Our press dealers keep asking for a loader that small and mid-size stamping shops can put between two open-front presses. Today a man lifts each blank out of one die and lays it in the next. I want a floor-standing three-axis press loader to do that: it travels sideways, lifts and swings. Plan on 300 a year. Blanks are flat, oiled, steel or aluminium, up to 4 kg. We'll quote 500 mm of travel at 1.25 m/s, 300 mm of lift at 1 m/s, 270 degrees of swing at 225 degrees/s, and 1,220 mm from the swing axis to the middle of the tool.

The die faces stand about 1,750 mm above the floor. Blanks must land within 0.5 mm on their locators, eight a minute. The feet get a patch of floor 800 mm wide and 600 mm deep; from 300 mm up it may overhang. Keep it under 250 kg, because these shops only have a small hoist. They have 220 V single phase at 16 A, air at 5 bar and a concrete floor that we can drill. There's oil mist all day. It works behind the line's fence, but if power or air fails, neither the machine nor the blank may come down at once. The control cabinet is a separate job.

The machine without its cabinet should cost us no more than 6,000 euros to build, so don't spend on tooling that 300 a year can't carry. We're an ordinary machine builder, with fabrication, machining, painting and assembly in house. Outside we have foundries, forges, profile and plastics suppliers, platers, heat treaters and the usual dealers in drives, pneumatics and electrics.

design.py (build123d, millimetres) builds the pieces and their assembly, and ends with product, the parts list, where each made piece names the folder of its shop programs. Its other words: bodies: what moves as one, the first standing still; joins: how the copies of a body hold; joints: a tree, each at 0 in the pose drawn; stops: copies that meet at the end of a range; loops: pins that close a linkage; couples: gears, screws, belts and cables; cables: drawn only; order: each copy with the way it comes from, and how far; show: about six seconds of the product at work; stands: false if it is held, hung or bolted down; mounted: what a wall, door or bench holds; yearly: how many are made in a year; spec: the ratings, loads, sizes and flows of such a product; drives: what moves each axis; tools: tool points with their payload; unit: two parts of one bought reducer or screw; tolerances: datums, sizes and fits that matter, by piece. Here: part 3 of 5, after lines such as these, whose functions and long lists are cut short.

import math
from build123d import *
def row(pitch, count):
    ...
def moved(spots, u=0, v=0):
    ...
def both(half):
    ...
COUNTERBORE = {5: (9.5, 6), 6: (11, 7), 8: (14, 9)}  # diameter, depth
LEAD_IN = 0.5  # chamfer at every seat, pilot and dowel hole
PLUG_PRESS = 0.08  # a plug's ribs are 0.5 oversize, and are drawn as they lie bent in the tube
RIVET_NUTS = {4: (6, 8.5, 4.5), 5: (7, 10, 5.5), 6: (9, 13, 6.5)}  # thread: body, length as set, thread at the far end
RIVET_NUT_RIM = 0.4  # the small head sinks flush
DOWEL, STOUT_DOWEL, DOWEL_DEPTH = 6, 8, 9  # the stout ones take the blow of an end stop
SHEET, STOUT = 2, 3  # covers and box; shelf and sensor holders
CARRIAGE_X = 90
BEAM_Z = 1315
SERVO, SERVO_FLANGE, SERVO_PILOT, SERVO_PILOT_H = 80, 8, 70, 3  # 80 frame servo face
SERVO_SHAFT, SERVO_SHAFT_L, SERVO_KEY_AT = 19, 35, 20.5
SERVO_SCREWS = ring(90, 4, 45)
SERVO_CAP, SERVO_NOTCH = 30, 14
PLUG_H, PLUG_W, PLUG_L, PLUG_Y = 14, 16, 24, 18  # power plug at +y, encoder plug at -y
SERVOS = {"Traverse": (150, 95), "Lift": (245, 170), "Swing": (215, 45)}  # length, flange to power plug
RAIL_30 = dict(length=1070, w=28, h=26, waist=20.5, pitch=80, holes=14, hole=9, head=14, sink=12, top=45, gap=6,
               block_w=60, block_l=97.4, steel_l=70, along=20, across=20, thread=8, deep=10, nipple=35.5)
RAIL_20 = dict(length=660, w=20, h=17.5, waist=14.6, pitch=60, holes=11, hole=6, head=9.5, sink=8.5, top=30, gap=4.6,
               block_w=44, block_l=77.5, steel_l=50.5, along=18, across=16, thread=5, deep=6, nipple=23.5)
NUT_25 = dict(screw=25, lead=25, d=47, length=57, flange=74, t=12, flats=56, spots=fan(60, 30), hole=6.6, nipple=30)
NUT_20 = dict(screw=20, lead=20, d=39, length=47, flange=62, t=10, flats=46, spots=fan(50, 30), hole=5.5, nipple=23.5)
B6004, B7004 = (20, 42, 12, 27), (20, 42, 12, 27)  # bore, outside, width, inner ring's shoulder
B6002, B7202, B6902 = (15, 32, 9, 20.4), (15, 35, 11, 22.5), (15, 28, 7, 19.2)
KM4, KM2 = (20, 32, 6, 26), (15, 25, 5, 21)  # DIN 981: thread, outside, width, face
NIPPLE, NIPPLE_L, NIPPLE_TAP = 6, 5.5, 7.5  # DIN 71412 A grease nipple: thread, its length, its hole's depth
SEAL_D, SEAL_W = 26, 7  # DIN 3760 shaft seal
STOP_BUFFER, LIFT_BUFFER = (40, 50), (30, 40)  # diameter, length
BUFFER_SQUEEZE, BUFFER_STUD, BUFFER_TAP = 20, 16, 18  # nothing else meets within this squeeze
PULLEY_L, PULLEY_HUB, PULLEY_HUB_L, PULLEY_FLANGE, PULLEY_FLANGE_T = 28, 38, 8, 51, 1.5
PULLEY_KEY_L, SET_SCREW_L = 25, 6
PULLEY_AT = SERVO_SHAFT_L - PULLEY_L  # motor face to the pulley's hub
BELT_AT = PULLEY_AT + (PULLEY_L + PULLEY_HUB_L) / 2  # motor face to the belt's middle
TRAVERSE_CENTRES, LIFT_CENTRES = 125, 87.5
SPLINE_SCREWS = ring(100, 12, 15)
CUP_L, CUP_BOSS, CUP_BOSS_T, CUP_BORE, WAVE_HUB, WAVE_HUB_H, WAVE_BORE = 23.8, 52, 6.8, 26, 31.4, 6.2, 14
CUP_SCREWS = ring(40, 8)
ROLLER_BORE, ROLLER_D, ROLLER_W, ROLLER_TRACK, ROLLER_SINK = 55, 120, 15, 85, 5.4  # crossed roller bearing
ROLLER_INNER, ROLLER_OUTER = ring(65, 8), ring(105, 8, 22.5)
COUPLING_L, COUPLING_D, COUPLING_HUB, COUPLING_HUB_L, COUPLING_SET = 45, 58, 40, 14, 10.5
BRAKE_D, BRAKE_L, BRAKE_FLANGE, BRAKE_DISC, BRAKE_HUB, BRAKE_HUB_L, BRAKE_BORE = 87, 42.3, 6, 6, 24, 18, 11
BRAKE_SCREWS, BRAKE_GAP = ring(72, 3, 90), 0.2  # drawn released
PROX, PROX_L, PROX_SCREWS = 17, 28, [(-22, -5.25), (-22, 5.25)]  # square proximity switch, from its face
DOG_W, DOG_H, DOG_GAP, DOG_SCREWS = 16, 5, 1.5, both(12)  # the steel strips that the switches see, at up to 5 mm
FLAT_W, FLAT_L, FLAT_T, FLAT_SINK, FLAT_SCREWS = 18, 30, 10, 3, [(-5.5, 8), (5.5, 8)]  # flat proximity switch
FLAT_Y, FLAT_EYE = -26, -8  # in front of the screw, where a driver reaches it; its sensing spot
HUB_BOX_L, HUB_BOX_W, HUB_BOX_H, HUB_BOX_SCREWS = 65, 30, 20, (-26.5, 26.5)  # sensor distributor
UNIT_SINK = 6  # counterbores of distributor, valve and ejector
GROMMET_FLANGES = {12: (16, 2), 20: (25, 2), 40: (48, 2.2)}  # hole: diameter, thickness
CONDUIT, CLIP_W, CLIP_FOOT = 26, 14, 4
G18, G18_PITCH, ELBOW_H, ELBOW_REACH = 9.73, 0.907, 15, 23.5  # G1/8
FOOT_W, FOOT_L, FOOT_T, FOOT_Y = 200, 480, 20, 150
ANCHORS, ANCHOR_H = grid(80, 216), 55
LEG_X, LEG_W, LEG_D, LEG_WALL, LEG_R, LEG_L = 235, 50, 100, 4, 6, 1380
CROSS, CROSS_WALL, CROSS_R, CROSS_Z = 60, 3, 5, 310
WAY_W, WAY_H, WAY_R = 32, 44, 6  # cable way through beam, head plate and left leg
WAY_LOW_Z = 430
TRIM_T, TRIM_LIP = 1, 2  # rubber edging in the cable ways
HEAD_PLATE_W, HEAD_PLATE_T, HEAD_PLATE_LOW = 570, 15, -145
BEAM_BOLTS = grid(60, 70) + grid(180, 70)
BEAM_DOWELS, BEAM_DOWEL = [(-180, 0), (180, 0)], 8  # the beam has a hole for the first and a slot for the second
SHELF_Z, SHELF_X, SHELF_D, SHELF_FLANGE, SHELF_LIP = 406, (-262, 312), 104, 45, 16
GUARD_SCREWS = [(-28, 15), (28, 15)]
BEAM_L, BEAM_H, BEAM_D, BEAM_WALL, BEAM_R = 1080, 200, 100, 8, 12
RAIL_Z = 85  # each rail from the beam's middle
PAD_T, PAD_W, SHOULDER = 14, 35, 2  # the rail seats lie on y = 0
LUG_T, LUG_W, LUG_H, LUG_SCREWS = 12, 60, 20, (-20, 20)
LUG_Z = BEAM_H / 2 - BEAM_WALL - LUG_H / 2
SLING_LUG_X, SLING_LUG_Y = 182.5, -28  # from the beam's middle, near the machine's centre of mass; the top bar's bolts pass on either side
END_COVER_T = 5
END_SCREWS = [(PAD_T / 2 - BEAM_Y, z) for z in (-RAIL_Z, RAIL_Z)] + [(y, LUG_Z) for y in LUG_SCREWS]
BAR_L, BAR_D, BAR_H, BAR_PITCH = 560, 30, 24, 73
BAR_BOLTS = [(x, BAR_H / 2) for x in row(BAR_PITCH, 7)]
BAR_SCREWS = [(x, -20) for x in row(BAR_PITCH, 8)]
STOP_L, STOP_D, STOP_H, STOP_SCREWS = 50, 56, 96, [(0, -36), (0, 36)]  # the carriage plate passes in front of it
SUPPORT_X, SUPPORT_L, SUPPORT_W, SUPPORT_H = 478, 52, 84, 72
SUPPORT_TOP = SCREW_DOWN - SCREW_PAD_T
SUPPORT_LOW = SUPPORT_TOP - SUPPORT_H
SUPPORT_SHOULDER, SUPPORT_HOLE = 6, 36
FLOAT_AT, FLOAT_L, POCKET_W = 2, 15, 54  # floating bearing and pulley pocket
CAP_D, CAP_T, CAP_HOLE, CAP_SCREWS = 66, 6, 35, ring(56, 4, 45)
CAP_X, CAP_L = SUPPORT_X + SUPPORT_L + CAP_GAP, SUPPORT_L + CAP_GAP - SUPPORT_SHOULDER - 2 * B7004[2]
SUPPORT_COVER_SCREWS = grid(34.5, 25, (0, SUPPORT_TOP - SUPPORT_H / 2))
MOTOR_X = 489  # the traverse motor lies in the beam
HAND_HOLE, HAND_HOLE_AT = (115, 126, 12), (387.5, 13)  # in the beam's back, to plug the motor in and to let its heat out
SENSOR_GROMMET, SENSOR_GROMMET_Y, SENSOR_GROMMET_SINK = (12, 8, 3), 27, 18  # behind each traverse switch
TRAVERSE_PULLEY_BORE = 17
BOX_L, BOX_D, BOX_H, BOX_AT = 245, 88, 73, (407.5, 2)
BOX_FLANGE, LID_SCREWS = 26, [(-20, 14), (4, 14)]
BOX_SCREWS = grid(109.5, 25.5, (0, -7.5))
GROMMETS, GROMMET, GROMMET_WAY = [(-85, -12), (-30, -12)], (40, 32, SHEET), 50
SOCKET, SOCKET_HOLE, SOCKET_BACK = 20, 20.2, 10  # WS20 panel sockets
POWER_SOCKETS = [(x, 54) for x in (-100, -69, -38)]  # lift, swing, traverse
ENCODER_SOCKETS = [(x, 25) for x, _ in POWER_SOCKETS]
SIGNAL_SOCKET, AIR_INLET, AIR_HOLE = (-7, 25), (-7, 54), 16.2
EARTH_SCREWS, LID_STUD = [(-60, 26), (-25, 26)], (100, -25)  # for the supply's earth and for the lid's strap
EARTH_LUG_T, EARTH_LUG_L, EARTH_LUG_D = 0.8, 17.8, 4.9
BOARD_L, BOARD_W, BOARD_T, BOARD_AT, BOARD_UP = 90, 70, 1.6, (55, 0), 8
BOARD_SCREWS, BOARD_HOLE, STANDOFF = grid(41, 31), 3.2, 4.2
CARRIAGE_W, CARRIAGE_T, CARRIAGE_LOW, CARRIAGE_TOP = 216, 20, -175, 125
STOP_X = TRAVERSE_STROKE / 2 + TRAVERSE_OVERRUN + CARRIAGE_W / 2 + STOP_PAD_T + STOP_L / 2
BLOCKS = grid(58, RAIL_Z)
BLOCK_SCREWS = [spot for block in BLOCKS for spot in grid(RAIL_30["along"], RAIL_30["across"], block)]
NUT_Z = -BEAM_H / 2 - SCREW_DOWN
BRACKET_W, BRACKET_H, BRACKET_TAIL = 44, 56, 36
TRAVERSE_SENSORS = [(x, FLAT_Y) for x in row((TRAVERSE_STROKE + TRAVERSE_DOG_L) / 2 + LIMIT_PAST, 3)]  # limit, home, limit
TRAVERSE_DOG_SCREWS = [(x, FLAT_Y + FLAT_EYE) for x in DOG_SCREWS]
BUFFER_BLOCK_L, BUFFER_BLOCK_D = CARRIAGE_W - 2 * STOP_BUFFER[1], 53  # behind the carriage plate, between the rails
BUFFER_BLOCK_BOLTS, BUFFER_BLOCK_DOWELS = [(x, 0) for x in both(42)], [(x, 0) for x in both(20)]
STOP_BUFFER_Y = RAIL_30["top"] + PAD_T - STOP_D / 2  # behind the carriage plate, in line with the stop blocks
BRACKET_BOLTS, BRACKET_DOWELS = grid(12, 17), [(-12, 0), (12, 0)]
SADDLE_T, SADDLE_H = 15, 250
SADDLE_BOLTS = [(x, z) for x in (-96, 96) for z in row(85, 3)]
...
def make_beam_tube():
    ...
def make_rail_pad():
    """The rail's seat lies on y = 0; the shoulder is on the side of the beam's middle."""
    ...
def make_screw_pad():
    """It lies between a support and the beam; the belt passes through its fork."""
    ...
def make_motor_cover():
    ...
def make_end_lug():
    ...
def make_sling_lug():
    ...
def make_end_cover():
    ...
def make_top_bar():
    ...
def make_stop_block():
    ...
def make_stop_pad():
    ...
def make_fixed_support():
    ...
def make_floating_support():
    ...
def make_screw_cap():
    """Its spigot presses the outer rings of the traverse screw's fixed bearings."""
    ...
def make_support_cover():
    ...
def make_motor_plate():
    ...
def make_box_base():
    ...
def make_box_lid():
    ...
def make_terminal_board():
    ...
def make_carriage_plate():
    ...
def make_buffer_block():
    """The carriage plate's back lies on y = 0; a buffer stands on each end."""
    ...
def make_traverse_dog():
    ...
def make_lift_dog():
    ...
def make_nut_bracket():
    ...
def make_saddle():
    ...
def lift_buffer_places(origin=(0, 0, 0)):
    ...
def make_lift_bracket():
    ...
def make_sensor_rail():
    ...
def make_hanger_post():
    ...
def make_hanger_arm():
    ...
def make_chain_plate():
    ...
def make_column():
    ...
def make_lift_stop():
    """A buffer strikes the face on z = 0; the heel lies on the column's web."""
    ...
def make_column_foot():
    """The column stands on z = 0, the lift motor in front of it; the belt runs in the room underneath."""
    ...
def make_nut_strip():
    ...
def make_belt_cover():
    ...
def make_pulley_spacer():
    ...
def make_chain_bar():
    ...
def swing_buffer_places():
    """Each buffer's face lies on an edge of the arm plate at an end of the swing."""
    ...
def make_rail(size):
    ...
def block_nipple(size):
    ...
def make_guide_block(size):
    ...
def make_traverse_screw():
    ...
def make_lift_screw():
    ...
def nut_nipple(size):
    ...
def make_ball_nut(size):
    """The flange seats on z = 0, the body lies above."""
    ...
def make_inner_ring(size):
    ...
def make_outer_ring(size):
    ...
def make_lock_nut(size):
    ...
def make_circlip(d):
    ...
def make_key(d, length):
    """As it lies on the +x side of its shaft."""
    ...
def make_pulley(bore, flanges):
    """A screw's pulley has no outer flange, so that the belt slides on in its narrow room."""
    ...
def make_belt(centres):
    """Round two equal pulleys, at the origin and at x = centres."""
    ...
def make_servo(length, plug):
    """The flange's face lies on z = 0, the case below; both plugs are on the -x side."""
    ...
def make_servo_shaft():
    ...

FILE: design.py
def make_roller_outer_ring():
    gap, middle, roller = ROLLER_TRACK + 0.5, ROLLER_W / 2, 4.2
    with BuildPart() as outer:
        turned((gap, 0), (ROLLER_D, 0, 0.7), (ROLLER_D, ROLLER_W, 0.7), (gap, ROLLER_W), (gap, middle + roller), (gap + 2 * roller, middle), (gap, middle - roller))
        clear(on("+Z", ROLLER_W, ROLLER_OUTER), 5, ROLLER_W)
        drill(on("+Z", ROLLER_W, ROLLER_OUTER), COUNTERBORE[5][0], ROLLER_SINK)
    return outer.part


def make_roller_inner_ring():
    gap, middle, roller = ROLLER_TRACK - 0.5, ROLLER_W / 2, 4.2
    with BuildPart() as inner:
        turned((ROLLER_BORE, 0, 0.7), (gap, 0), (gap, middle - roller), (ROLLER_TRACK, middle - roller), (ROLLER_TRACK + 2 * roller, middle),
               (ROLLER_TRACK, middle + roller), (gap, middle + roller), (gap, ROLLER_W), (ROLLER_BORE, ROLLER_W, 0.7))
        drill(on("+Z", ROLLER_W, ROLLER_INNER), 5, ROLLER_W)
    return inner.part


def make_o_ring(size):
    bore, cord = size[:2]
    with BuildPart() as seal:
        Torus((bore + cord) / 2, cord / 2)
    return seal.part


def make_shaft_seal():
    """The air side lies on z = 0; the lip is drawn as it sits on the shaft."""
    d = B6902[0]
    with BuildPart() as seal:
        turned((d + 3, 0), (SEAL_D, 0, 0.4), (SEAL_D, SEAL_W, 0.4), (SEAL_D - 3, SEAL_W), (SEAL_D - 3, 2), (d + 4, 2), (d + 4, 4), (d + 5.6, 4.6), (d + 5, 6.2),
               (d + 3.2, 6.6), (d, 5), (d + 3, 2))
    return seal.part


def make_buffer(size):
    """Polyurethane between two steel plates, with a stud in the lower one."""
    d, length = size
    with BuildPart() as buffer:
        turned((0, -BUFFER_STUD), (8, -BUFFER_STUD, 0.6), (8, 0), (d, 0), (d, 3), (d - 2, 5), (d - 2, length - 5), (d, length - 3), (d, length, LEAD_IN), (0, length))
    return buffer.part


def make_grease_nipple():
    with BuildPart() as nipple:
        with BuildSketch():
            RegularPolygon(3.5, 6, major_radius=False)
        extrude(amount=3)
        turned((2.5, -NIPPLE_L), (NIPPLE, -NIPPLE_L, 0.6), (NIPPLE, 3), (4.9, 4.4), (4.9, 5.8), (6.5, 6.8), (6.5, 7.9), (3.2, 10.5), (0, 10.5), (0, 0), (2.5, 0))
    return nipple.part


# ================================================================== bought: cable guides, electrics and air
def chain_floor(chain):
    """From an end link's pins to the face that it is screwed to."""
    return (chain["gap"] - chain["pitch"] / math.tan(math.pi / 2 / chain["bend"])) / 2


def make_link(chain, end=False):
    """The eye lies at the origin, the pin at x = pitch; the chain bends toward +z."""
    pitch, r, side, play, plate, rung = chain["pitch"], chain["h"] / 2, chain["w"] / 2, 0.3, chain["plate"], 4
    inner, pin = r - rung - 3, 0.3 * r
    with BuildPart() as link:
        with BuildSketch(Plane.XZ.offset(side - plate)):
            Circle(r)
            Rectangle(pitch - 0.55 * r, 2 * r, align=(Align.MIN, Align.CENTER))
            Circle(pin + 0.1, mode=CUT)
            with Locations((pitch, 0)):
                Circle(r + play, mode=CUT)
        extrude(amount=plate)
        with BuildSketch(Plane.XZ.offset(side - 2 * plate - play)):
            with Locations((pitch, 0)):
                Circle(inner)
                Rectangle(pitch - inner - 1, 2 * inner, align=(Align.MAX, Align.CENTER))
        extrude(amount=plate)
        block((inner + 1, pitch - r - play), (-side, 2 * plate + play - side), both(r))
        with Locations(frame((pitch, plate + play - side, 0), "-Y")):
            Cylinder(pin, plate + play, align=LOW)
        mirror(about=Plane.XZ)
        for span in chain["rungs"]:
            block(span, both(side - plate), (r - rung, r))
            block(span, both(side - plate), (rung - r, -r))
        for y in chain["dividers"]:
            block((pitch / 2 - 5, pitch / 2 + 5), (y - 0.75, y + 0.75), both(r - rung))
        if end:
            block((pitch / 2 - 7, pitch / 2 + 7), both(side - 8), (-chain_floor(chain), -inner))
            drill(on("-Z", -chain_floor(chain), [(pitch / 2, y) for y in CHAIN_SCREWS]), 5, r)
    return link.part


def make_conduit_clip(rise):
    """The conduit lies along x, rise above the face that the clip is screwed to."""
    with BuildPart() as clip:
        with BuildSketch(Plane.YZ):
            Rectangle(CLIP_W, rise, align=(Align.CENTER, Align.MIN))
            with Locations((0, rise)):
                Circle(CONDUIT / 2 + 5)
                Rectangle(CLIP_W + 8, CONDUIT / 2 + 10, align=(Align.CENTER, Align.MIN))
                Circle(CONDUIT / 2 + 0.3, mode=CUT)
                Rectangle(CLIP_W, CONDUIT, align=(Align.CENTER, Align.MIN), mode=CUT)
        extrude(amount=CLIP_W / 2, both=True)
        disc(10.5, CLIP_FOOT, rise, CUT)
        clear(on("-Z", 0), 5, CLIP_FOOT)
    return clip.part


def make_cable_tie():
    """Round a motor and the cables on its -x side."""
    half, corner, bundle = SERVO / 2, SERVO / 2 - SERVO_NOTCH, SERVO / 2 + PLUG_H - 1.5
    with BuildPart() as tie:
        with BuildSketch():
            inside = Polygon((half, corner), (corner, half), (-corner, half), (-bundle, corner - 2), (-bundle, 2 - corner), (-corner, -half), (corner, -half), (half, -corner), align=None)
            offset(amount=TIE_T)
            with Locations((-12, -half)):
                Rectangle(11, 8, align=(Align.CENTER, Align.MAX))
            add(inside, mode=CUT)
        extrude(amount=TIE_W / 2, both=True)
    return tie.part


def make_tube_plug(width, height, wall, radius):
    with BuildPart() as plug:
        with BuildSketch():
            RectangleRounded(width, height, radius)
        extrude(amount=3)
        chamfer(plug.edges().group_by(Axis.Z)[-1], 1)
        inside = (width - 2 * wall, height - 2 * wall)
        tube(Plane.XY, inside[0] - 2, inside[1] - 2, 1.6, 2, -7.5)
        for z in (-1.5, -4, -6.5):
            tube(Plane.XY.offset(z), inside[0] + PLUG_PRESS, inside[1] + PLUG_PRESS, 2, 3, -1)
    return plug.part


def make_edging(panel):
    """As it lies round a cable way in a wall under z = 0."""
    with BuildPart() as edging:
        tube(Plane.XY, WAY_W, WAY_H, TRIM_T, WAY_R, -panel)
        for z in (0, -panel - TRIM_T):
            tube(Plane.XY.offset(z), WAY_W + 2 * TRIM_LIP, WAY_H + 2 * TRIM_LIP, TRIM_LIP + TRIM_T, WAY_R + TRIM_LIP, TRIM_T)
    return edging.part


def make_hole_plug():
    with BuildPart() as plug:
        turned((0, 1.5), (ACCESS_HOLE + 3, 1.5, 0.8), (ACCESS_HOLE + 3, 0), (ACCESS_HOLE, 0), (ACCESS_HOLE, -ARM_WALL),
               (ACCESS_HOLE + 0.7, -ARM_WALL - 0.1), (ACCESS_HOLE - 1, -7), (ACCESS_HOLE - 2.2, -7), (ACCESS_HOLE - 2.2, 0), (0, 0))
        with PolarLocations(0, 2, angular_range=180):
            Box(2 * ACCESS_HOLE, 2, 7, align=HIGH, mode=CUT)
    return plug.part


def make_grommet(size):
    hole, bore, panel = size
    rim, lip = GROMMET_FLANGES[hole]
    with BuildPart() as grommet:
        disc(rim, 0, lip)
        disc(rim, -panel - lip, -panel)
        fillet(grommet.edges().filter_by(GeomType.CIRCLE), 0.4 * lip)
        disc(hole, -panel, 0)
        disc(bore, -panel - lip, lip, CUT)
        fillet(grommet.edges().filter_by(GeomType.CIRCLE).filter_by(lambda edge: math.isclose(edge.radius, bore / 2)), 0.2 * lip)
    return grommet.part


def make_socket(pins):
    """Its flange lies behind the panel, on z = 0; the plug comes from +z, keyed by the slot."""
    with BuildPart() as socket:
        turned((0, -SOCKET_BACK), (SOCKET, -SOCKET_BACK), (SOCKET, -2.5), (24, -2.5), (24, 0), (SOCKET, 0), (SOCKET, 13, 0.4), (17, 13), (17, 1), (0, 1))
        block(both(1.1), (8, 9.1), (1, 13), CUT)
        with PolarLocations(6, pins, start_angle=45):
            Cylinder(min(1.25, 7 / pins), 10, align=LOW)
    return socket.part


def make_earth_lug():
    """Its wire leaves toward +x."""
    with BuildPart() as lug:
        disc(9.5, 0, EARTH_LUG_T)
        block((0, 9), both(1.7), (0, EARTH_LUG_T))
        with Locations(frame((7.3, 0, EARTH_LUG_D / 2), "+X")):
            Cylinder(EARTH_LUG_D / 2 - 0.05, EARTH_LUG_L - 7.3, align=LOW)
        disc(5.3, 0, EARTH_LUG_T, CUT)
    return lug.part


def make_air_inlet():
    with BuildPart() as union:
        turned((8.2, -SOCKET_BACK), (15, -SOCKET_BACK), (15, -5), (21, -5), (21, 0), (16, 0), (16, 18, 0.5), (8.2, 18))
    return union.part


def make_panel_nut(thread):
    with BuildPart() as nut:
        with BuildSketch():
            RegularPolygon((thread + 3) / 2, 6, major_radius=False)
            Circle(thread / 2, mode=CUT)
        extrude(amount=3)
    return nut.part


def make_proximity_switch():
    """It senses toward -x; its screws run along y."""
    with BuildPart() as switch:
        block((0, PROX_L), both(PROX / 2), both(PROX / 2))
        fillet(switch.edges().filter_by(Axis.X), 0.5)
        clear(on("+Y", PROX / 2, [(-u, v) for u, v in PROX_SCREWS]), 3, PROX)
    return switch.part


def make_flat_switch():
    """It hangs under z = 0 and senses downward; its lead leaves toward +y."""
    with BuildPart() as switch:
        Box(FLAT_W, FLAT_L, FLAT_T, align=HIGH)
        clear(on("-Z", -FLAT_T, FLAT_SCREWS), 3, FLAT_T)
        drill(on("-Z", -FLAT_T, FLAT_SCREWS), 6, FLAT_SINK)
    return switch.part


def sunk_m4(height, xs):
    places = on("+Z", height, [(x, 0) for x in xs])
    clear(places, 4, height)
    drill(places, 8, UNIT_SINK)


def make_distributor():
    with BuildPart() as box:
        Box(HUB_BOX_L, HUB_BOX_W, HUB_BOX_H, align=LOW)
        chamfer(box.edges().group_by(Axis.Z)[-1], 1.5)
        sunk_m4(HUB_BOX_H, HUB_BOX_SCREWS)
    return box.part


def make_valve():
    with BuildPart() as valve:
        Box(VALVE_L, VALVE_W, VALVE_H, align=LOW)
        fillet(valve.edges().filter_by(Axis.X), 1)
        sunk_m4(VALVE_H, VALVE_SCREWS)
        drill(on("+Z", VALVE_H, [(VALVE_OUTLET, 0)]) + on("+Y", VALVE_W / 2, [VALVE_PORT, BLOW_PORT]) + on("-Y", -VALVE_W / 2, [VALVE_PORT]), G18, 8)
    return valve.part

def make_valve_coil():
    pilot = -VALVE_L / 2 - PILOT_L
    with BuildPart() as coil:
        block((pilot, -VALVE_L / 2), both(VALVE_W / 2 - 0.5), (2, VALVE_H - 2))
        block((pilot - COIL_L, pilot), both(VALVE_W / 2), (6, VALVE_H))
        block((pilot - COIL_L + 12, pilot), both(VALVE_W / 2 - 1), (VALVE_H, COIL_H))  # its plug
        with Locations(frame((pilot, 0, COIL_LEAD), "-X")):
            Cylinder(6, COIL_L, align=LOW)
        with Locations(frame((pilot - COIL_L, 0, VALVE_H / 2 + 3), "-X")):
            Cylinder(8, 8, align=LOW)
    return coil.part


def make_elbow():
    """G1/8, for an 8 mm tube that comes from +x."""
    with BuildPart() as elbow:
        with BuildSketch():
            RegularPolygon(6.5, 6, major_radius=False)
        extrude(amount=5)
        disc(G18, -6, 0)
        disc(15, 5, ELBOW_H + 8)
        with Locations(frame((0, 0, ELBOW_H), "+X")):
            Cylinder(7, ELBOW_REACH, align=LOW)
        drill(on("+X", ELBOW_REACH, [(0, ELBOW_H)]), 8.2, ELBOW_REACH)
        disc(5.6, -6, ELBOW_H, CUT)
    return elbow.part


def make_silencer():
    with BuildPart() as silencer:
        with BuildSketch():
            RegularPolygon(6.5, 6, major_radius=False)
        extrude(amount=4)
        disc(G18, -6, 0)
        with Locations((0, 0, 4)):
            Cone(5.5, 4, 12, align=LOW)
    return silencer.part


def make_ejector():
    with BuildPart() as ejector:
        Box(EJECTOR_L, EJECTOR_W, EJECTOR_H, align=LOW)
        chamfer(ejector.edges().group_by(Axis.Z)[-1], 2)
        sunk_m4(EJECTOR_H, EJECTOR_SCREWS)
        drill(on("-X", -EJECTOR_L / 2, [(0, EJECTOR_PORT), (0, BLOW_INLET)]), 8.2, 9)
        drill(on("+X", EJECTOR_L / 2, [(y, EJECTOR_PORT) for y in VACUUM_Y]), 6.2, 9)
    return ejector.part


def make_cup_holder():
    """G1/8 underneath, an M8 stud on top, and a push-in port at each side."""
    with BuildPart() as holder:
        turned((0, 0), (HOLDER_D, 0, 1), (HOLDER_D, HOLDER_H, 1), (8, HOLDER_H), (8, HOLDER_H + HOLDER_STUD, 0.6), (0, HOLDER_H + HOLDER_STUD))
        with Locations(frame((0, 0, HOLDER_PORT), "+X")):
            Cylinder(5.5, 2 * HOLDER_REACH)
            Cylinder(3.1, 2 * HOLDER_REACH, mode=CUT)
        disc(G18, 0, 8, CUT)
        disc(3.5, 0, HOLDER_PORT, CUT)
    return holder.part


def make_port_plug():
    with BuildPart() as plug:
        turned((0, -9), (6.2, -9, 0.5), (6.2, 0), (8, 0), (8, 4, 0.5), (0, 4))
    return plug.part


def make_cup_fitting():
    with BuildPart() as fitting:
        with BuildSketch():
            RegularPolygon(7, 6, major_radius=False)
        extrude(amount=-SUCKER_HEX)
        disc(G18, 0, 7.5)
        disc(8, SUCKER_ROOF, 0)
        disc(11, SUCKER_ROOF - 1, SUCKER_ROOF)  # the collar that carries the cup
        disc(3.5, SUCKER_ROOF - 1, 7.5, CUT)
    return fitting.part


def make_suction_cup():
    top, lip = -SUCKER_HEX, -SUCKER_HEX - SUCKER_H
    with BuildPart() as cup:
        turned((8, top), (13, top), (13, top - 4.8), (SUCKER_D - 10, lip + 5), (SUCKER_D, lip + 0.6), (SUCKER_D, lip), (SUCKER_D - 13, SUCKER_ROOF), (8, SUCKER_ROOF))
        with Locations((0, 0, SUCKER_ROOF)), PolarLocations(TREAD_PCD / 2, TREADS):
            Box(*TREAD, align=HIGH)
    return cup.part


# ================================================================== bought: fasteners
HEADS = {"ISO4762": {3: (5.5, 3), 4: (7, 4), 5: (8.5, 5), 6: (10, 6), 8: (13, 8)},
         "ISO7380": {3: (5.7, 1.65), 4: (7.6, 2.2), 5: (9.5, 2.75), 6: (10.5, 3.3), 8: (14, 4.4)},
         "ISO10642": {4: (8.96, 2.48), 6: (13.44, 3.72)}}  # diameter, height
HEX_KEYS = {3: 2, 4: 2.5, 5: 3, 6: 4, 8: 6}
NUTS = {"ISO4032": {5: (8, 4.7), 16: (24, 14.8)}, "ISO4035": {8: (13, 4)}}  # across flats, height
WASHERS = {8: (8.4, 16, 1.6), 16: (17, 30, 3)}  # bore, outside, thickness
END_WASHER, WAVE_WASHER = (5.5, 18, 2), (5.3, 10, 0.5)


def hex_socket(d, top, depth):
    with BuildSketch(Plane.XY.offset(top)) as socket:
        RegularPolygon(HEX_KEYS[d] / 2, 6, major_radius=False)
    extrude(socket.sketch, amount=-depth, mode=CUT)


def make_screw(standard, d, length):
    head, height = HEADS[standard][d]
    top = 0 if standard == "ISO10642" else height
    corners = {"ISO4762": [(d, 0), (head, 0), (head, height, d / 12)],
               "ISO7380": [(d, 0), (head, 0), (head, 0.2 * height), (0.8 * head, 0.65 * height), (0.5 * head, height)],
               "ISO10642": [(d, -height), (head, 0)]}[standard]
    with BuildPart() as screw:
        turned((0, -length), (d, -length, 0.1 * d), *corners, (0, top))
        hex_socket(d, top, 0.55 * height)
    return screw.part


def make_stud(standard, d, length):
    with BuildPart() as stud:
        turned((0, -length), (d, -length, 0.6), (d, 0), (0, 0))
        if standard == "ISO4026":
            hex_socket(d - 1, 0, 2.3)
    return stud.part


def make_clinch_stud(d, length):
    """Its head is pressed flush into the sheet's far face, on z = 0."""
    with BuildPart() as stud:
        turned((0, 0), (d, 0), (d, length, 0.6), (0, length))
    return stud.part


def make_nut(standard, d):
    flats, height = NUTS[standard][d]
    with BuildPart() as nut:
        with BuildSketch():
            RegularPolygon(flats / 2, 6, major_radius=False)
            Circle(d / 2, mode=CUT)
        extrude(amount=height)
    return nut.part


def make_rivet_nut(d):
    body, length, _ = RIVET_NUTS[d]
    with BuildPart() as nut:  # its thin neck, and the collar that this folds into behind the wall, are drawn plain
        turned((d, 0), (body + 2 * RIVET_NUT_RIM, 0), (body, -RIVET_NUT_RIM), (body, -length, 0.3), (d, -length))
    return nut.part


def make_washer(bore, outside, thickness):
    with BuildPart() as washer:
        turned((bore, 0), (outside, 0), (outside, thickness), (bore, thickness))
    return washer.part


def make_dowel(d, length):
    with BuildPart() as dowel:
        turned((0, 0), (d, 0, 0.1 * d), (d, length, 0.1 * d), (0, length))
    return dowel.part


def sizes_of(part):
    """'ISO4762 M8x25' gives the standard, the diameter and the length."""
    standard, size = part.split()
    d, _, length = size.lstrip("M").partition("x")
    return standard, int(d), int(length or 0)


def make_fastener(part):
    standard, d, length = sizes_of(part)
    if standard in HEADS:
        return make_screw(standard, d, length)
    if standard in NUTS:
        return make_nut(standard, d)
    if standard == "ISO7089":
        return make_washer(*WASHERS[d])
    if standard == "DIN137":
        return make_washer(*WAVE_WASHER)
    if standard == "STANDOFF":
        return make_washer(d, STANDOFF, length)
    if standard == "STUD":
        return make_clinch_stud(d, length)
    return make_dowel(d, length) if standard == "ISO2338" else make_stud(standard, d, length)


# ================================================================== places
def chain_turns(chain, travel=0):
    """The angle at every pin once the far end has gone travel mm toward the bend."""
    start = chain["straight"] + travel / (2 * chain["pitch"])
    return [180 / chain["bend"] * max(0, min(1, k + 1 - start, start + chain["bend"] - k)) for k in range(chain["links"])]


def chain_places(chain, place):
    places = []
    for turn in chain_turns(chain):
        places.append(place * Rot(0, -turn, 0))
        place = places[-1] * Pos(chain["pitch"], 0, 0)
    return places


def link_body(chain, k):
    return {0: chain["ends"][0], chain["links"] - 1: chain["ends"][1]}.get(k, f"{chain['name']} {k}")


def direction(place, axis=(0, 0, 1)):
    return [round(v, 6) for v in (place * Pos(axis)).position - place.position]


def along(place, *heights):
    return [place * Pos(0, 0, z) for z in heights]


def set_screw(hub, bore, height):
    """It bears on the key."""
    return [hub * place for place in on("+X", key_top(bore) + SET_SCREW_L, [(0, height)])]


def chain_screws(link, chain, thickness):
    return [link * place for place in on("-Z", -chain_floor(chain) - thickness, [(chain["pitch"] / 2, y) for y in CHAIN_SCREWS])]


def sunk(size, level):
    """The floor of a counterbore in a face that lies level from the origin."""
    return level - math.copysign(COUNTERBORE[size][1], level)


TRAVERSE_LINKS = chain_places(TRAVERSE_CHAIN, frame((TRAVERSE_CHAIN_X, TRAVERSE_CHAIN_Y, SHELF_Z + chain_floor(TRAVERSE_CHAIN)), "+Z"))
LIFT_LINKS = chain_places(LIFT_CHAIN, frame((LIFT_CHAIN_X, POST_AT.Y - POST_D - CHAIN_PLATE_T - chain_floor(LIFT_CHAIN), LIFT_CHAIN_Z), "-Y", "-Z"))

ANCHOR_SPOTS = [spot for x in both(LEG_X) for spot in moved(ANCHORS, x, FOOT_Y)]
RAILS = on("-Y", 0, [(0, BEAM_Z + z) for z in both(RAIL_Z)])
TRAVERSE_BLOCKS = [frame((CARRIAGE_X + x, 0, BEAM_Z + z), "-Y", "+X" if x > 0 else "-X") for x, z in BLOCKS]  # their nipples look outward
SADDLE_BLOCKS = [frame(LIFT_BRACKET_AT + (x, COLUMN_BACK, z), "+Y", "+Z" if z > 0 else "-Z") for x, z in LIFT_BLOCKS]
TRAVERSE_NUT = frame(BRACKET_AT + (BRACKET_W / 2, 0, 0), "-X", "-Y")
LIFT_NUT = frame(LIFT_BRACKET_AT + (0, 0, LIFT_BRACKET_H / 2), "-Z")  # a gun's hose reaches its nipple down the column's open back
NIPPLES = [*[place * block_nipple(RAIL_30) for place in TRAVERSE_BLOCKS], *[place * block_nipple(RAIL_20) for place in SADDLE_BLOCKS],
           TRAVERSE_NUT * nut_nipple(NUT_25), LIFT_NUT * nut_nipple(NUT_20), Pos(REDUCER_AT) * radial(HOUSING_D, FILL_Z, [FILL_BEARING])[0]]
STOP_BUFFERS = [*on("-X", -BUFFER_BLOCK_L / 2, [(STOP_BUFFER_Y, 0)], CARRIAGE_AT), *on("+X", BUFFER_BLOCK_L / 2, [(STOP_BUFFER_Y, 0)], CARRIAGE_AT),
                *[Pos(REDUCER_AT) * place for place in swing_buffer_places()]]
SWING_CAM = Pos(REDUCER_AT + (0, 0, SWING_DOG_Z)) * Rot(0, 0, CAM_ARC / 2)
TRAVERSE_SCREW = frame(SCREW_AT, "+X", "+Z")
TRAVERSE_MOTOR = frame(MOTOR_AT, "+X", "-Z")
TRAVERSE_PULLEYS = along(TRAVERSE_MOTOR, PULLEY_AT) + along(TRAVERSE_SCREW, MOTOR_X + PULLEY_AT)
FIXED_BEARINGS = along(frame(SCREW_AT, "-X"), *[SUPPORT_X + SUPPORT_SHOULDER + k * B7004[2] for k in range(3)])  # two bearings, then the nut
FLOATING_BEARING = along(TRAVERSE_SCREW, SUPPORT_X + FLOAT_AT, SUPPORT_X + FLOAT_AT + B6004[2])  # the bearing, then its circlip
LIFT_RAILS = [frame(COLUMN_AT + (x, COLUMN_BACK, LIFT_MIDDLE), "+Y", "+Z") for x in both(LIFT_RAIL_X)]
LIFT_MOTOR = frame(LIFT_MOTOR_AT, "-Z", "+Y")  # x points along the belt
LIFT_PULLEYS = along(LIFT_MOTOR, PULLEY_AT) + along(frame(COLUMN_AT, "-Z"), PULLEY_AT)
THRUST_BEARINGS = along(frame(COLUMN_AT, "-Z"), *[k * B7202[2] - THRUST_Z for k in range(3)])
SWING_MOTOR = frame(SWING_MOTOR_AT, "+Z", "-Y")  # the keys point to the front
INPUT_SHAFT = frame(REDUCER_AT, "+Z", "-Y")
COUPLING = SWING_MOTOR * Pos(0, 0, COUPLING_AT)
INPUT_BEARINGS = along(INPUT_SHAFT, 0, B6902[2])
VALVE_AT = ARM_AT + (VALVE_X, 0, ARM_H)
ELBOWS = [frame(VALVE_AT + (VALVE_PORT[0], VALVE_W / 2, VALVE_PORT[1]), "+Y", "-X"), Location(VALVE_AT + (VALVE_OUTLET, 0, VALVE_H)),
          *on("+Y", VALVE_W / 2, [BLOW_PORT], VALVE_AT)]
HOLDERS = on("+Z", HOLDER_Z, CUPS, ARM_AT)
COLUMN_CLIP_PLACES = [frame(COLUMN_AT + (-COLUMN_W / 2, y, z), "-X", "+Z") for y, z in COLUMN_CLIPS]
BOX_WALL = BOX_D / 2 - SHEET
EARTH_LUGS = [*[frame(BOX_ORIGIN + (*spot, SHEET), "+Z", way) for spot, way in zip(EARTH_SCREWS, ("-Y", "+X"))], frame(BOX_ORIGIN + (*LID_STUD, BOX_H - SHEET), "-Z", "+Y")]
LIFT_SENSOR_FACES = [SENSOR_RAIL_AT + (LIFT_SENSOR_X, STOUT + PROX / 2 - SENSOR_RAIL_D, z) for z in LIFT_SENSORS]

# Every screw goes in with medium threadlocker, but for the earth screws, the drain screw and those that touch plastics.
# name: standard part, body, places; a screw's shank points to -z, nuts, washers and dowels stand on z = 0
FASTENERS = {
    "Anchor": (f"ROD M16x{ANCHOR_H}", "frame", on("+Z", ANCHOR_H, ANCHOR_SPOTS)),  # its 125 mm in the concrete are left off
    "Anchor washer": ("ISO7089 M16", "frame", on("+Z", FOOT_T, ANCHOR_SPOTS)),
    "Anchor nut": ("ISO4032 M16", "frame", on("+Z", FOOT_T + WASHERS[16][2], ANCHOR_SPOTS)),
    "Shelf screw": ("ISO7380 M6x16", "frame", on("-Y", -STOUT, SHELF_SCREWS, SHELF_AT)),
    "Guard screw": ("ISO7380 M4x12", "frame", on("-Z", -STOUT, GUARD_SCREWS, GUARD_AT)),
    "Shelf chain screw": ("ISO7380 M5x8", "frame", chain_screws(TRAVERSE_LINKS[0], TRAVERSE_CHAIN, STOUT)),
    "Flat switch screw": ("ISO4762 M3x12", "frame", on("-Z", FLAT_SINK - FLAT_T - BEAM_H / 2, TRAVERSE_SENSOR_SCREWS, BEAM_AT)),
    "Rail screw": ("ISO4762 M8x25", "frame", [rail * Pos(x, 0, RAIL_30["h"] - RAIL_30["sink"]) for rail in RAILS for x in row(RAIL_30["pitch"], RAIL_30["holes"])]),
    "Stop dowel": ("ISO2338 8x16", "frame", on("-Y", BEAM_WALL - BEAM_D / 2, BEAM_STOP_DOWELS, BEAM_AT)),
    "Stop bolt": ("ISO4762 M8x55", "frame", on("-Y", sunk(8, -BEAM_D / 2 - STOP_D), BEAM_STOP_SCREWS, BEAM_AT)),
    "Beam dowel": ("ISO2338 8x20", "frame", on("-Y", 20 - BEAM_WALL, BEAM_DOWELS, HEAD_PLATE_AT)),
    "Beam bolt": ("ISO4762 M8x25", "frame", on("+Y", HEAD_PLATE_T, BEAM_BOLTS, HEAD_PLATE_AT)),
    "Top bar screw": ("ISO7380 M6x30", "frame", on("+Z", BAR_H, BAR_SCREWS, BAR_AT)),
    "Top bar bolt": ("ISO4762 M8x35", "frame", on("-Y", sunk(8, -BAR_D), BAR_BOLTS, BAR_AT)),
    "Support dowel": ("ISO2338 6x16", "frame", on("+Z", SUPPORT_TOP - 10, BEAM_SUPPORT_DOWELS, SCREW_AT)),
    "Support bolt": ("ISO4762 M6x80", "frame", on("-Z", sunk(6, SUPPORT_LOW), BEAM_SUPPORT_BOLTS, SCREW_AT)),
    "Cap screw": ("ISO7380 M5x16", "frame", on("-X", -CAP_X - CAP_T, CAP_SCREWS, SCREW_AT)),
    "Support cover screw": ("ISO7380 M4x8", "frame", on("+X", SUPPORT_X + SUPPORT_L + SHEET, SUPPORT_COVER_SCREWS, SCREW_AT)),
    "Traverse motor screw": ("ISO4762 M5x20", "frame", on("-X", -SERVO_FLANGE, SERVO_SCREWS, MOTOR_AT)),
    "Tension washer": ("ISO7089 M8", "frame", on("+Y", BEAM_D / 2, BEAM_MOTOR_BOLTS, BEAM_AT)),
    "Tension bolt": ("ISO4762 M8x25", "frame", on("+Y", BEAM_D / 2 + WASHERS[8][2], BEAM_MOTOR_BOLTS, BEAM_AT)),
    "Motor cover screw": ("ISO7380 M5x8", "frame", on("+Y", BEAM_D / 2 + SHEET, BEAM_COVER_SCREWS, BEAM_AT)),
    "End cover screw": ("ISO7380 M5x12", "frame", on("+X", BEAM_L / 2 + END_COVER_T, END_SCREWS, BEAM_AT) + on("-X", -BEAM_L / 2 - END_COVER_T, END_SCREWS, BEAM_AT)),
    "Standoff": (f"STANDOFF M3x{BOARD_UP}", "frame", on("+Z", -BOARD_UP, BOARD_SCREWS, BOARD_ORIGIN)),
    "Board screw": ("ISO7380 M3x6", "frame", on("+Z", BOARD_T, BOARD_SCREWS, BOARD_ORIGIN)),
    "Box screw": ("ISO7380 M5x8", "frame", on("+Z", SHEET, BOX_SCREWS, BOX_ORIGIN)),
    "Earth washer": ("DIN137 M5", "frame", on("+Z", SHEET + EARTH_LUG_T, EARTH_SCREWS, BOX_ORIGIN)),
    "Earth screw": ("ISO7380 M5x10", "frame", on("+Z", SHEET + EARTH_LUG_T + WAVE_WASHER[2], EARTH_SCREWS, BOX_ORIGIN)),
    "Lid stud": ("STUD M5x10", "frame", along(EARTH_LUGS[2], -SHEET)),
    "Lid stud washer": ("DIN137 M5", "frame", along(EARTH_LUGS[2], EARTH_LUG_T)),
    "Lid stud nut": ("ISO4032 M5", "frame", along(EARTH_LUGS[2], EARTH_LUG_T + WAVE_WASHER[2])),
    "Lid screw": ("ISO7380 M4x12", "frame", on("+X", BOX_L / 2, LID_SCREWS, BOX_ORIGIN) + on("-X", -BOX_L / 2, LID_SCREWS, BOX_ORIGIN)),
    "Traverse motor set screw": ("ISO4026 M5x6", "traverse motor", set_screw(TRAVERSE_PULLEYS[0], SERVO_SHAFT, PULLEY_HUB_L / 2)),
    "Traverse pulley set screw": ("ISO4026 M5x6", "traverse screw", set_screw(TRAVERSE_PULLEYS[1], TRAVERSE_PULLEY_BORE, PULLEY_HUB_L / 2)),

    "Traverse nut screw": ("ISO4762 M6x25", "carriage", on("+X", BRACKET_W / 2 + NUT_25["t"], NUT_25["spots"], BRACKET_AT)),
    "Traverse dog screw": ("ISO10642 M4x12", "carriage", on("+Z", BRACKET_H / 2 + DOG_H, TRAVERSE_DOG_SCREWS, BRACKET_AT)),
    "Buffer block dowel": ("ISO2338 8x28", "carriage", on("-Y", DOWEL_DEPTH - 1, BUFFER_BLOCK_DOWELS, CARRIAGE_AT)),
    "Buffer block bolt": ("ISO4762 M8x25", "carriage", on("-Y", sunk(8, -CARRIAGE_T), BUFFER_BLOCK_BOLTS, CARRIAGE_AT)),
    "Block screw": ("ISO4762 M8x20", "carriage", on("-Y", sunk(8, -CARRIAGE_T), BLOCK_SCREWS, CARRIAGE_AT)),
    "Bracket bolt": ("ISO4762 M8x25", "carriage", on("-Y", sunk(8, -CARRIAGE_T), moved(BRACKET_BOLTS, v=NUT_Z), CARRIAGE_AT)),
    "Bracket dowel": ("ISO2338 6x28", "carriage", on("-Y", DOWEL_DEPTH - 1, moved(BRACKET_DOWELS, v=NUT_Z), CARRIAGE_AT)),
    "Saddle dowel": ("ISO2338 8x30", "carriage", on("-Y", SADDLE_T, SADDLE_DOWELS, SADDLE_AT)),
    "Saddle bolt": ("ISO4762 M8x20", "carriage", on("-Y", sunk(8, -SADDLE_T), SADDLE_BOLTS, SADDLE_AT)),
    "Lift block screw": ("ISO4762 M5x14", "carriage", on("+Y", -COUNTERBORE[5][1], LIFT_BLOCK_SCREWS, SADDLE_AT)),
    "Lift bracket bolt": ("ISO4762 M6x20", "carriage", on("+Y", -COUNTERBORE[6][1], LIFT_BRACKET_BOLTS, SADDLE_AT)),
    "Lift bracket dowel": ("ISO2338 6x16", "carriage", on("+Y", LIFT_BRACKET_REACH - DOWEL_DEPTH + 1, LIFT_BRACKET_DOWELS, LIFT_BRACKET_AT)),
    "Lift nut screw": ("ISO4762 M5x20", "carriage", on("+Z", LIFT_BRACKET_H / 2 + NUT_20["t"], NUT_20["spots"], LIFT_BRACKET_AT)),
    "Lift switch screw": ("ISO4762 M3x20", "carriage", on("+Y", STOUT + PROX - SENSOR_RAIL_D, LIFT_SENSOR_SCREWS, SENSOR_RAIL_AT)),
    "Sensor rail screw": ("ISO7380 M5x10", "carriage", on("+X", STOUT, [(-SADDLE_T / 2, z) for z in SENSOR_RAIL_SCREWS], SENSOR_RAIL_AT)),
    "Carriage distributor screw": ("ISO4762 M4x25", "carriage", on("-Y", UNIT_SINK - HUB_BOX_H - SADDLE_T, SADDLE_HUB_BOX_SCREWS, SADDLE_AT)),
    "Post screw": ("ISO4762 M8x35", "carriage", on("-Y", -POST_D, [(0, z - POST_LOW) for z in POST_SCREWS], POST_AT)),
    "Hanger screw": ("ISO4762 M6x40", "carriage", on("-Y", -POST_D - CHAIN_PLATE_T, [(0, z) for z in HANGER_SCREWS], POST_AT)),
    "Hanger chain screw": ("ISO4762 M5x35", "carriage", chain_screws(TRAVERSE_LINKS[-1], TRAVERSE_CHAIN, HANGER_H)),
    "Plate chain screw": ("ISO7380 M5x10", "carriage", chain_screws(LIFT_LINKS[0], LIFT_CHAIN, CHAIN_PLATE_T)),

    "Lift rail screw": ("ISO4762 M5x20", "column", on("+Y", COLUMN_BACK + RAIL_20["h"] - RAIL_20["sink"], LIFT_RAIL_SCREWS, COLUMN_AT)),
    "Lift stop dowel": ("ISO2338 8x16", "column", on("-Y", COLUMN_FRONT + COLUMN_WEB + DOWEL_DEPTH - 1, COLUMN_STOP_DOWELS, COLUMN_AT)),
    "Lift stop screw": ("ISO7380 M8x20", "column", on("-Y", COLUMN_FRONT, COLUMN_STOP_SCREWS, COLUMN_AT)),
    "Lift dog screw": ("ISO10642 M4x12", "column", on("+X", COLUMN_W / 2 + DOG_H, LIFT_DOG_SCREWS, COLUMN_AT)),
    "Column dowel": ("ISO2338 6x16", "column", on("-Z", DOWEL_DEPTH - 1, COLUMN_DOWELS, COLUMN_AT) + on("+Z", 1 - DOWEL_DEPTH, COLUMN_DOWELS, HEAD_AT)),
    "Foot bolt": ("ISO4762 M8x50", "column", on("-Z", sunk(8, -BASE_H), COLUMN_BOLTS, COLUMN_AT)),
    "Head bolt": ("ISO4762 M8x50", "column", on("+Z", sunk(8, HEAD_H), COLUMN_BOLTS, HEAD_AT)),
    "Lift motor screw": ("ISO4762 M5x30", "column", on("+Z", SERVO_FLANGE, SERVO_SCREWS, LIFT_MOTOR_AT)),
    "Jack screw": (f"ISO4026 M6x{JACK_SCREW_L}", "column", on("+Y", SERVO / 2 + JACK_SCREW_L, JACK_SCREWS, LIFT_MOTOR_AT)),
    "Thrust housing screw": ("ISO4762 M5x20", "column", on("-Z", -BASE_H - THRUST_FLANGE_T, THRUST_SCREWS, COLUMN_AT)),
    "Brake flange screw": ("ISO4762 M5x16", "column", on("-Z", sunk(5, BRAKE_Z), THRUST_CAP_SCREWS, COLUMN_AT)),
    "Brake screw": ("ISO4762 M4x50", "column", on("-Z", BRAKE_Z - BRAKE_L, BRAKE_SCREWS, COLUMN_AT)),
    "Belt cover screw": ("ISO7380 M4x8", "column", on("-Z", -BASE_H - SHEET, BASE_COVER_SCREWS, COLUMN_AT)),
    "Chain bar screw": ("ISO4762 M5x25", "column", on("-Y", BASE_FRONT - CHAIN_BAR, [(x, CHAIN_BAR_Z) for x in CHAIN_BAR_SCREWS], COLUMN_AT)),
    "Bar chain screw": ("ISO7380 M5x20", "column", chain_screws(LIFT_LINKS[-1], LIFT_CHAIN, CHAIN_BAR)),
    "Column clip screw": ("ISO7380 M5x10", "column", [clip * Pos(0, 0, CLIP_FOOT) for clip in COLUMN_CLIP_PLACES]),
    "Swing motor screw": ("ISO4762 M5x20", "column", on("-Z", -SERVO_FLANGE, SERVO_SCREWS, SWING_MOTOR_AT)),
    "Head dowel": ("ISO2338 8x16", "column", on("+Z", 1 - DOWEL_DEPTH - WALL_H, LANTERN_DOWELS, REDUCER_AT)),
    "Lantern dowel": ("ISO2338 8x16", "column", on("+Z", 1 - DOWEL_DEPTH, LANTERN_DOWELS, REDUCER_AT)),
    "Lantern bolt": ("ISO4762 M6x90", "column", on("-Z", 0, LANTERN_BOLTS, SWING_MOTOR_AT)),
    "Pane screw": ("ISO7380 M3x6", "column", on("-Y", -WALL_L / 2 - PANE_T, PANE_SCREWS, REDUCER_AT) + on("+Y", WALL_L / 2 + PANE_T, PANE_SCREWS, REDUCER_AT)),
    "Retainer screw": ("ISO7380 M3x16", "column", on("-Z", -RETAINER_T, RETAINER_SCREWS, REDUCER_AT)),
    "Drain screw": ("ISO7380 M6x10", "column", on("-Z", -DRAIN_RING[2], DRAIN, REDUCER_AT)),
    "Spline screw": ("ISO4762 M5x40", "column", on("-Z", COUNTERBORE[5][1], SPLINE_SCREWS, REDUCER_AT)),
    "Roller bearing screw": ("ISO4762 M5x20", "column", on("+Z", ROLLER_Z + ROLLER_W - ROLLER_SINK, ROLLER_OUTER, REDUCER_AT)),
    "Cam screw": ("ISO10642 M4x12", "column", [SWING_CAM * place for place in radial(HOUSING_D + 2 * DOG_H, 0, CAM_SCREWS)]),
    "Swing stop dowel": ("ISO2338 8x16", "column", on("+Z", PLATE_T + 1 - DOWEL_DEPTH, SWING_STOP_DOWELS, REDUCER_AT)),
    "Swing stop bolt": ("ISO4762 M8x30", "column", on("-Z", COUNTERBORE[8][1], SWING_STOP_BOLTS, REDUCER_AT)),
    "Lift motor set screw": ("ISO4026 M5x6", "lift motor", set_screw(LIFT_PULLEYS[0], SERVO_SHAFT, PULLEY_HUB_L / 2)),
    "Coupling set screw": ("ISO4026 M5x6", "swing motor", set_screw(COUPLING, SERVO_SHAFT, COUPLING_SET) + set_screw(COUPLING, B6902[0], COUPLING_L - COUPLING_SET)),
    "Wave generator screw": ("ISO4762 M5x12", "swing motor", on("+Z", WAVE_TOP + END_WASHER[2], origin=REDUCER_AT)),

    "Flexspline screw": ("ISO4762 M8x20", "arm", on("-Z", CUP_Z - CUP_BOSS_T - CLAMP_T, CUP_SCREWS, REDUCER_AT)),
    "Hub dowel": ("ISO2338 6x16", "arm", on("+Z", HUB_TOP + 1 - HUB_DOWEL_DEPTH, HUB_DOWELS, REDUCER_AT)),
    "Arm plate screw": ("ISO4762 M5x20", "arm", on("+Z", -COUNTERBORE[5][1], ROLLER_INNER, ARM_AT)),

    "Arm dowel": ("ISO2338 6x14", "arm", on("+Z", 1 - ARM_PLATE_T, ARM_DOWELS, ARM_AT)),
    "Arm bolt": ("ISO4762 M8x25", "arm", on("-Z", -ARM_PLATE_T, ARM_BOLTS, ARM_AT) + on("+Z", ARM_WALL + INSERT_T, TAIL_BOLTS, ARM_AT)),
    "Arm clip screw": ("ISO7380 M5x16", "arm", on("+Z", ARM_H + CLIP_FOOT, ARM_CLIPS, ARM_AT)),
    "Arm distributor screw": ("ISO4762 M4x25", "arm", on("+Z", ARM_H + HUB_BOX_H - UNIT_SINK, ARM_HUB_BOX_SCREWS, ARM_AT)),
    "Valve screw": ("ISO4762 M4x40", "arm", on("+Z", ARM_H + VALVE_H - UNIT_SINK, ARM_VALVE_SCREWS, ARM_AT)),
    "Ejector screw": ("ISO4762 M4x30", "arm", on("+Z", ARM_H + EJECTOR_H - UNIT_SINK, ARM_EJECTOR_SCREWS, ARM_AT)),
    "Sensor bracket screw": ("ISO7380 M4x12", "arm", on("-Z", -ARM_PLATE_T - STOUT, SWING_BRACKET_SCREWS, ARM_AT)),
    "Swing switch screw": ("ISO4762 M3x20", "arm", on("-Y", -PROX / 2, moved(SWING_SENSOR_SCREWS, v=-ARM_PLATE_T), ARM_AT)),
    "Tool dowel": ("ISO2338 5x16", "arm", on("-Z", INSERT_T - 1, TOOL_DOWELS, TOOL_AT)),
    "Tool screw": ("ISO10642 M6x20", "arm", on("-Z", -TOOL_PLATE_T, TOOL_SCREWS, TOOL_AT)),
    "Holder lower nut": ("ISO4035 M8", "arm", on("+Z", -TOOL_PLATE_T - WASHERS[8][2] - NUTS["ISO4035"][8][1], CUPS, ARM_AT)),
    "Holder lower washer": ("ISO7089 M8", "arm", on("+Z", -TOOL_PLATE_T - WASHERS[8][2], CUPS, ARM_AT)),
    "Holder upper washer": ("ISO7089 M8", "arm", on("+Z", 0, CUPS, ARM_AT)),
    "Holder upper nut": ("ISO4035 M8", "arm", on("+Z", WASHERS[8][2], CUPS, ARM_AT)),
}


def placed(shape, places):
    return [place * shape for place in places]


def fitted(name):
    part, _, places = FASTENERS[name]
    return placed(make_fastener(part), places)


if __name__ == "__main__":
    assembly = Compound(children=[
        *placed(make_foot_plate(), on("+Z", 0, [(x, FOOT_Y) for x in both(LEG_X)])),  # Foot plate
        Location((-LEG_X, LEG_Y, FOOT_T)) * make_cable_leg(),  # Cable leg-1
        Location((LEG_X, LEG_Y, FOOT_T)) * make_leg(),  # Leg-1
        *placed(make_tube_plug(LEG_W, LEG_D, LEG_WALL, LEG_R), on("+Z", FOOT_T + LEG_L, [(x, LEG_Y) for x in both(LEG_X)])),  # Leg plug
        Location((0, CROSS_Y, CROSS_Z)) * make_cross_member(),  # Cross member-1
        Location(HEAD_PLATE_AT) * make_head_plate(),  # Head plate-1
        *placed(make_edging(LEG_WALL), on("-Y", LEG_FRONT, [(-LEG_X, WAY_LOW_Z), (-LEG_X, BEAM_Z)])),  # Leg edging
        *placed(make_rivet_nut(6), on("-Y", 0, SHELF_SCREWS, SHELF_AT)),  # Leg rivet nut
        Location(SHELF_AT) * make_shelf(),  # Shelf-1
        Location(GUARD_AT) * make_cable_guard(),  # Cable guard-1
        *placed(make_rivet_nut(4), on("-Z", 0, GUARD_SCREWS, GUARD_AT)),  # Guard rivet nut

        Location(BEAM_AT) * make_beam_tube(),  # Beam tube-1
        *placed(make_rail_pad(), [frame((0, 0, BEAM_Z - RAIL_Z), "-Z", "-X"), Location((0, 0, BEAM_Z + RAIL_Z))]),  # Rail pad
        *placed(make_screw_pad(), [frame(SCREW_AT + (x, 0, 0), "+Z", way) for x, way in zip(both(SUPPORT_X), ("-X", "+X"))]),  # Screw pad
        *placed(make_end_lug(), on("+Z", LUG_Z, [(x, 0) for x in both((BEAM_L - LUG_T) / 2)], BEAM_AT)),  # End lug
        *placed(make_sling_lug(), on("+Z", BEAM_H / 2, [(x, SLING_LUG_Y) for x in both(SLING_LUG_X)], BEAM_AT)),  # Sling lug
        *placed(make_end_cover(), on("+Z", 0, [(-BEAM_L / 2 - END_COVER_T, 0), (BEAM_L / 2, 0)], BEAM_AT)),  # End cover
        *placed(make_motor_cover(), on("+Y", BEAM_D / 2, [HAND_HOLE_AT], BEAM_AT)),  # Motor cover
        frame(HEAD_PLATE_AT - (LEG_X, 0, 0), "+Y") * make_edging(BEAM_WALL),  # Beam edging-1
        *placed(make_grommet(SENSOR_GROMMET), on("+Z", BEAM_WALL - BEAM_H / 2, SENSOR_GROMMETS, BEAM_AT)),  # Beam grommet
        *placed(make_flat_switch(), on("+Z", -BEAM_H / 2, TRAVERSE_SENSORS, BEAM_AT)),  # Traverse switch
        Location(BAR_AT) * make_top_bar(),  # Top bar-1
        *placed(make_rail(RAIL_30), RAILS),  # Traverse rail
        *placed(make_stop_block(), on("+Z", BEAM_Z, [(x, PAD_T) for x in both(STOP_X)])),  # Stop block
        *placed(make_stop_pad(), [frame((way * (STOP_X - STOP_L / 2), PAD_T - STOP_D / 2, BEAM_Z), side) for way, side in ((-1, "+X"), (1, "-X"))]),  # Stop pad
        frame(SCREW_AT - (SUPPORT_X, 0, 0), "+Z", "-X") * make_fixed_support(),  # Fixed support-1
        Location(SCREW_AT + (SUPPORT_X, 0, 0)) * make_floating_support(),  # Floating support-1
        frame(SCREW_AT - (CAP_X, 0, 0), "-X") * make_screw_cap(),  # Screw cap-1
        Location(SCREW_AT + (SUPPORT_X + SUPPORT_L, 0, 0)) * make_support_cover(),  # Support cover-1
        TRAVERSE_SCREW * make_traverse_screw(),  # Traverse screw-1
        *placed(make_inner_ring(B7004), FIXED_BEARINGS[:2]),  # Fixed bearing inner
        *placed(make_outer_ring(B7004), FIXED_BEARINGS[:2]),  # Fixed bearing outer
        FIXED_BEARINGS[2] * make_lock_nut(KM4),  # Traverse lock nut-1
        FLOATING_BEARING[0] * make_inner_ring(B6004),  # Floating bearing inner-1
        FLOATING_BEARING[0] * make_outer_ring(B6004),  # Floating bearing outer-1
        FLOATING_BEARING[1] * make_circlip(B6004[0]),  # Traverse circlip-1
        TRAVERSE_SCREW * Pos(0, 0, MOTOR_X + SERVO_KEY_AT) * make_key(TRAVERSE_PULLEY_BORE, PULLEY_KEY_L),  # Traverse key-1
        TRAVERSE_PULLEYS[1] * make_pulley(TRAVERSE_PULLEY_BORE, 1),  # Traverse pulley-1
        *placed(make_pulley(SERVO_SHAFT, 2), [TRAVERSE_PULLEYS[0], LIFT_PULLEYS[0]]),  # Motor pulley
        TRAVERSE_MOTOR * Pos(0, 0, BELT_AT) * make_belt(TRAVERSE_CENTRES),  # Traverse belt-1
        TRAVERSE_MOTOR * make_servo(*SERVOS["Traverse"]),  # Traverse motor-1
        TRAVERSE_MOTOR * make_servo_shaft(),  # Traverse motor shaft-1
        Location(MOTOR_AT) * make_motor_plate(),  # Motor plate-1

        Location(BOX_ORIGIN) * make_box_base(),  # Box base-1
        Location(BOX_ORIGIN) * make_box_lid(),  # Box lid-1
        *placed(make_rivet_nut(4), on("+X", BOX_L / 2 - SHEET, LID_SCREWS, BOX_ORIGIN) + on("-X", SHEET - BOX_L / 2, LID_SCREWS, BOX_ORIGIN)),  # Box rivet nut
        *placed(make_earth_lug(), EARTH_LUGS),  # Earth lug
        Location(BOARD_ORIGIN) * make_terminal_board(),  # Terminal board-1
        *placed(make_grommet(GROMMET), on("+Z", SHEET, GROMMETS, BOX_ORIGIN)),  # Box grommet
        *placed(make_socket(6), on("+Y", BOX_WALL, POWER_SOCKETS, BOX_ORIGIN)),  # Motor socket
        *placed(make_socket(7), on("+Y", BOX_WALL, ENCODER_SOCKETS, BOX_ORIGIN)),  # Encoder socket
        *placed(make_socket(15), on("+Y", BOX_WALL, [SIGNAL_SOCKET], BOX_ORIGIN)),  # Signal socket
        *placed(make_panel_nut(SOCKET), on("+Y", BOX_D / 2, SOCKETS, BOX_ORIGIN)),  # Socket nut
        *placed(make_air_inlet(), on("+Y", BOX_WALL, [AIR_INLET], BOX_ORIGIN)),  # Air inlet
        *placed(make_panel_nut(16), on("+Y", BOX_D / 2, [AIR_INLET], BOX_ORIGIN)),  # Air inlet nut

        *placed(make_guide_block(RAIL_30), TRAVERSE_BLOCKS),  # Traverse block
        Location(CARRIAGE_AT) * make_carriage_plate(),  # Carriage plate-1
        Location(CARRIAGE_AT) * make_buffer_block(),  # Buffer block-1
        *placed(make_buffer(STOP_BUFFER), STOP_BUFFERS),  # Stop buffer
        Location(BRACKET_AT) * make_nut_bracket(),  # Nut bracket-1
        Location(BRACKET_AT + (0, FLAT_Y + FLAT_EYE, BRACKET_H / 2)) * make_traverse_dog(),  # Traverse dog-1
        TRAVERSE_NUT * make_ball_nut(NUT_25),  # Traverse nut-1
        Location(SADDLE_AT) * make_saddle(),  # Saddle-1
        *placed(make_guide_block(RAIL_20), SADDLE_BLOCKS),  # Lift block
        Location(LIFT_BRACKET_AT) * make_lift_bracket(),  # Lift bracket-1
        LIFT_NUT * make_ball_nut(NUT_20),  # Lift nut-1
        *placed(make_buffer(LIFT_BUFFER), lift_buffer_places(LIFT_BRACKET_AT)),  # Buffer
        *placed(make_grease_nipple(), NIPPLES),  # Grease nipple
        Location(SENSOR_RAIL_AT) * make_sensor_rail(),  # Sensor rail-1
        *placed(make_proximity_switch(), [Location(face) for face in LIFT_SENSOR_FACES]),  # Proximity switch
        frame(SADDLE_AT + (SADDLE_HUB_BOX[0], -SADDLE_T, SADDLE_HUB_BOX[1]), "-Y", "+Z") * make_distributor(),  # Distributor-1
        Location(POST_AT) * make_hanger_post(),  # Hanger post-1
        Location(POST_AT) * make_hanger_arm(),  # Hanger arm-1
        Location(POST_AT - (0, POST_D, 0)) * make_chain_plate(),  # Chain plate-1
        *placed(make_link(TRAVERSE_CHAIN, end=True), [TRAVERSE_LINKS[0], TRAVERSE_LINKS[-1]]),  # Traverse chain end
        *placed(make_link(TRAVERSE_CHAIN), TRAVERSE_LINKS[1:-1]),  # Traverse chain link
        *placed(make_link(LIFT_CHAIN, end=True), [LIFT_LINKS[0], LIFT_LINKS[-1]]),  # Lift chain end
        *placed(make_link(LIFT_CHAIN), LIFT_LINKS[1:-1]),  # Lift chain link

        Location(COLUMN_AT) * make_column(),  # Column-1
        *placed(make_rail(RAIL_20), LIFT_RAILS),  # Lift rail
        *placed(make_lift_stop(), [Location(COLUMN_AT + (0, 0, LIFT_STOP_Z[1])), frame(COLUMN_AT + (0, 0, LIFT_STOP_Z[-1]), "-Z", "-X")]),  # Lift stop
        frame(COLUMN_AT + (COLUMN_W / 2, *LIFT_DOG), "+X", "+Z") * make_lift_dog(),  # Lift dog-1
        Location(COLUMN_AT) * make_column_foot(),  # Column foot-1
        *placed(make_nut_strip(), on("+Z", BELT_ROOM_H - BASE_H, [(x, 0) for x in both(SERVO_SCREWS[0][0])], LIFT_MOTOR_AT)),  # Nut strip
        Location(COLUMN_AT - (0, 0, BASE_H)) * make_belt_cover(),  # Belt cover-1
        Location(COLUMN_AT + (0, BASE_FRONT, CHAIN_BAR_Z)) * make_chain_bar(),  # Chain bar-1
        Location(COLUMN_AT) * make_lift_screw(),  # Lift screw-1
        Location(COLUMN_AT - (0, 0, SERVO_KEY_AT)) * make_key(B7202[0], PULLEY_KEY_L),  # Lift key-1
        LIFT_PULLEYS[1] * make_pulley(B7202[0], 1),  # Lift pulley-1
        Location(COLUMN_AT + (0, 0, THRUST_Z)) * make_pulley_spacer(),  # Pulley spacer-1
        LIFT_MOTOR * Pos(0, 0, BELT_AT) * make_belt(LIFT_CENTRES),  # Lift belt-1
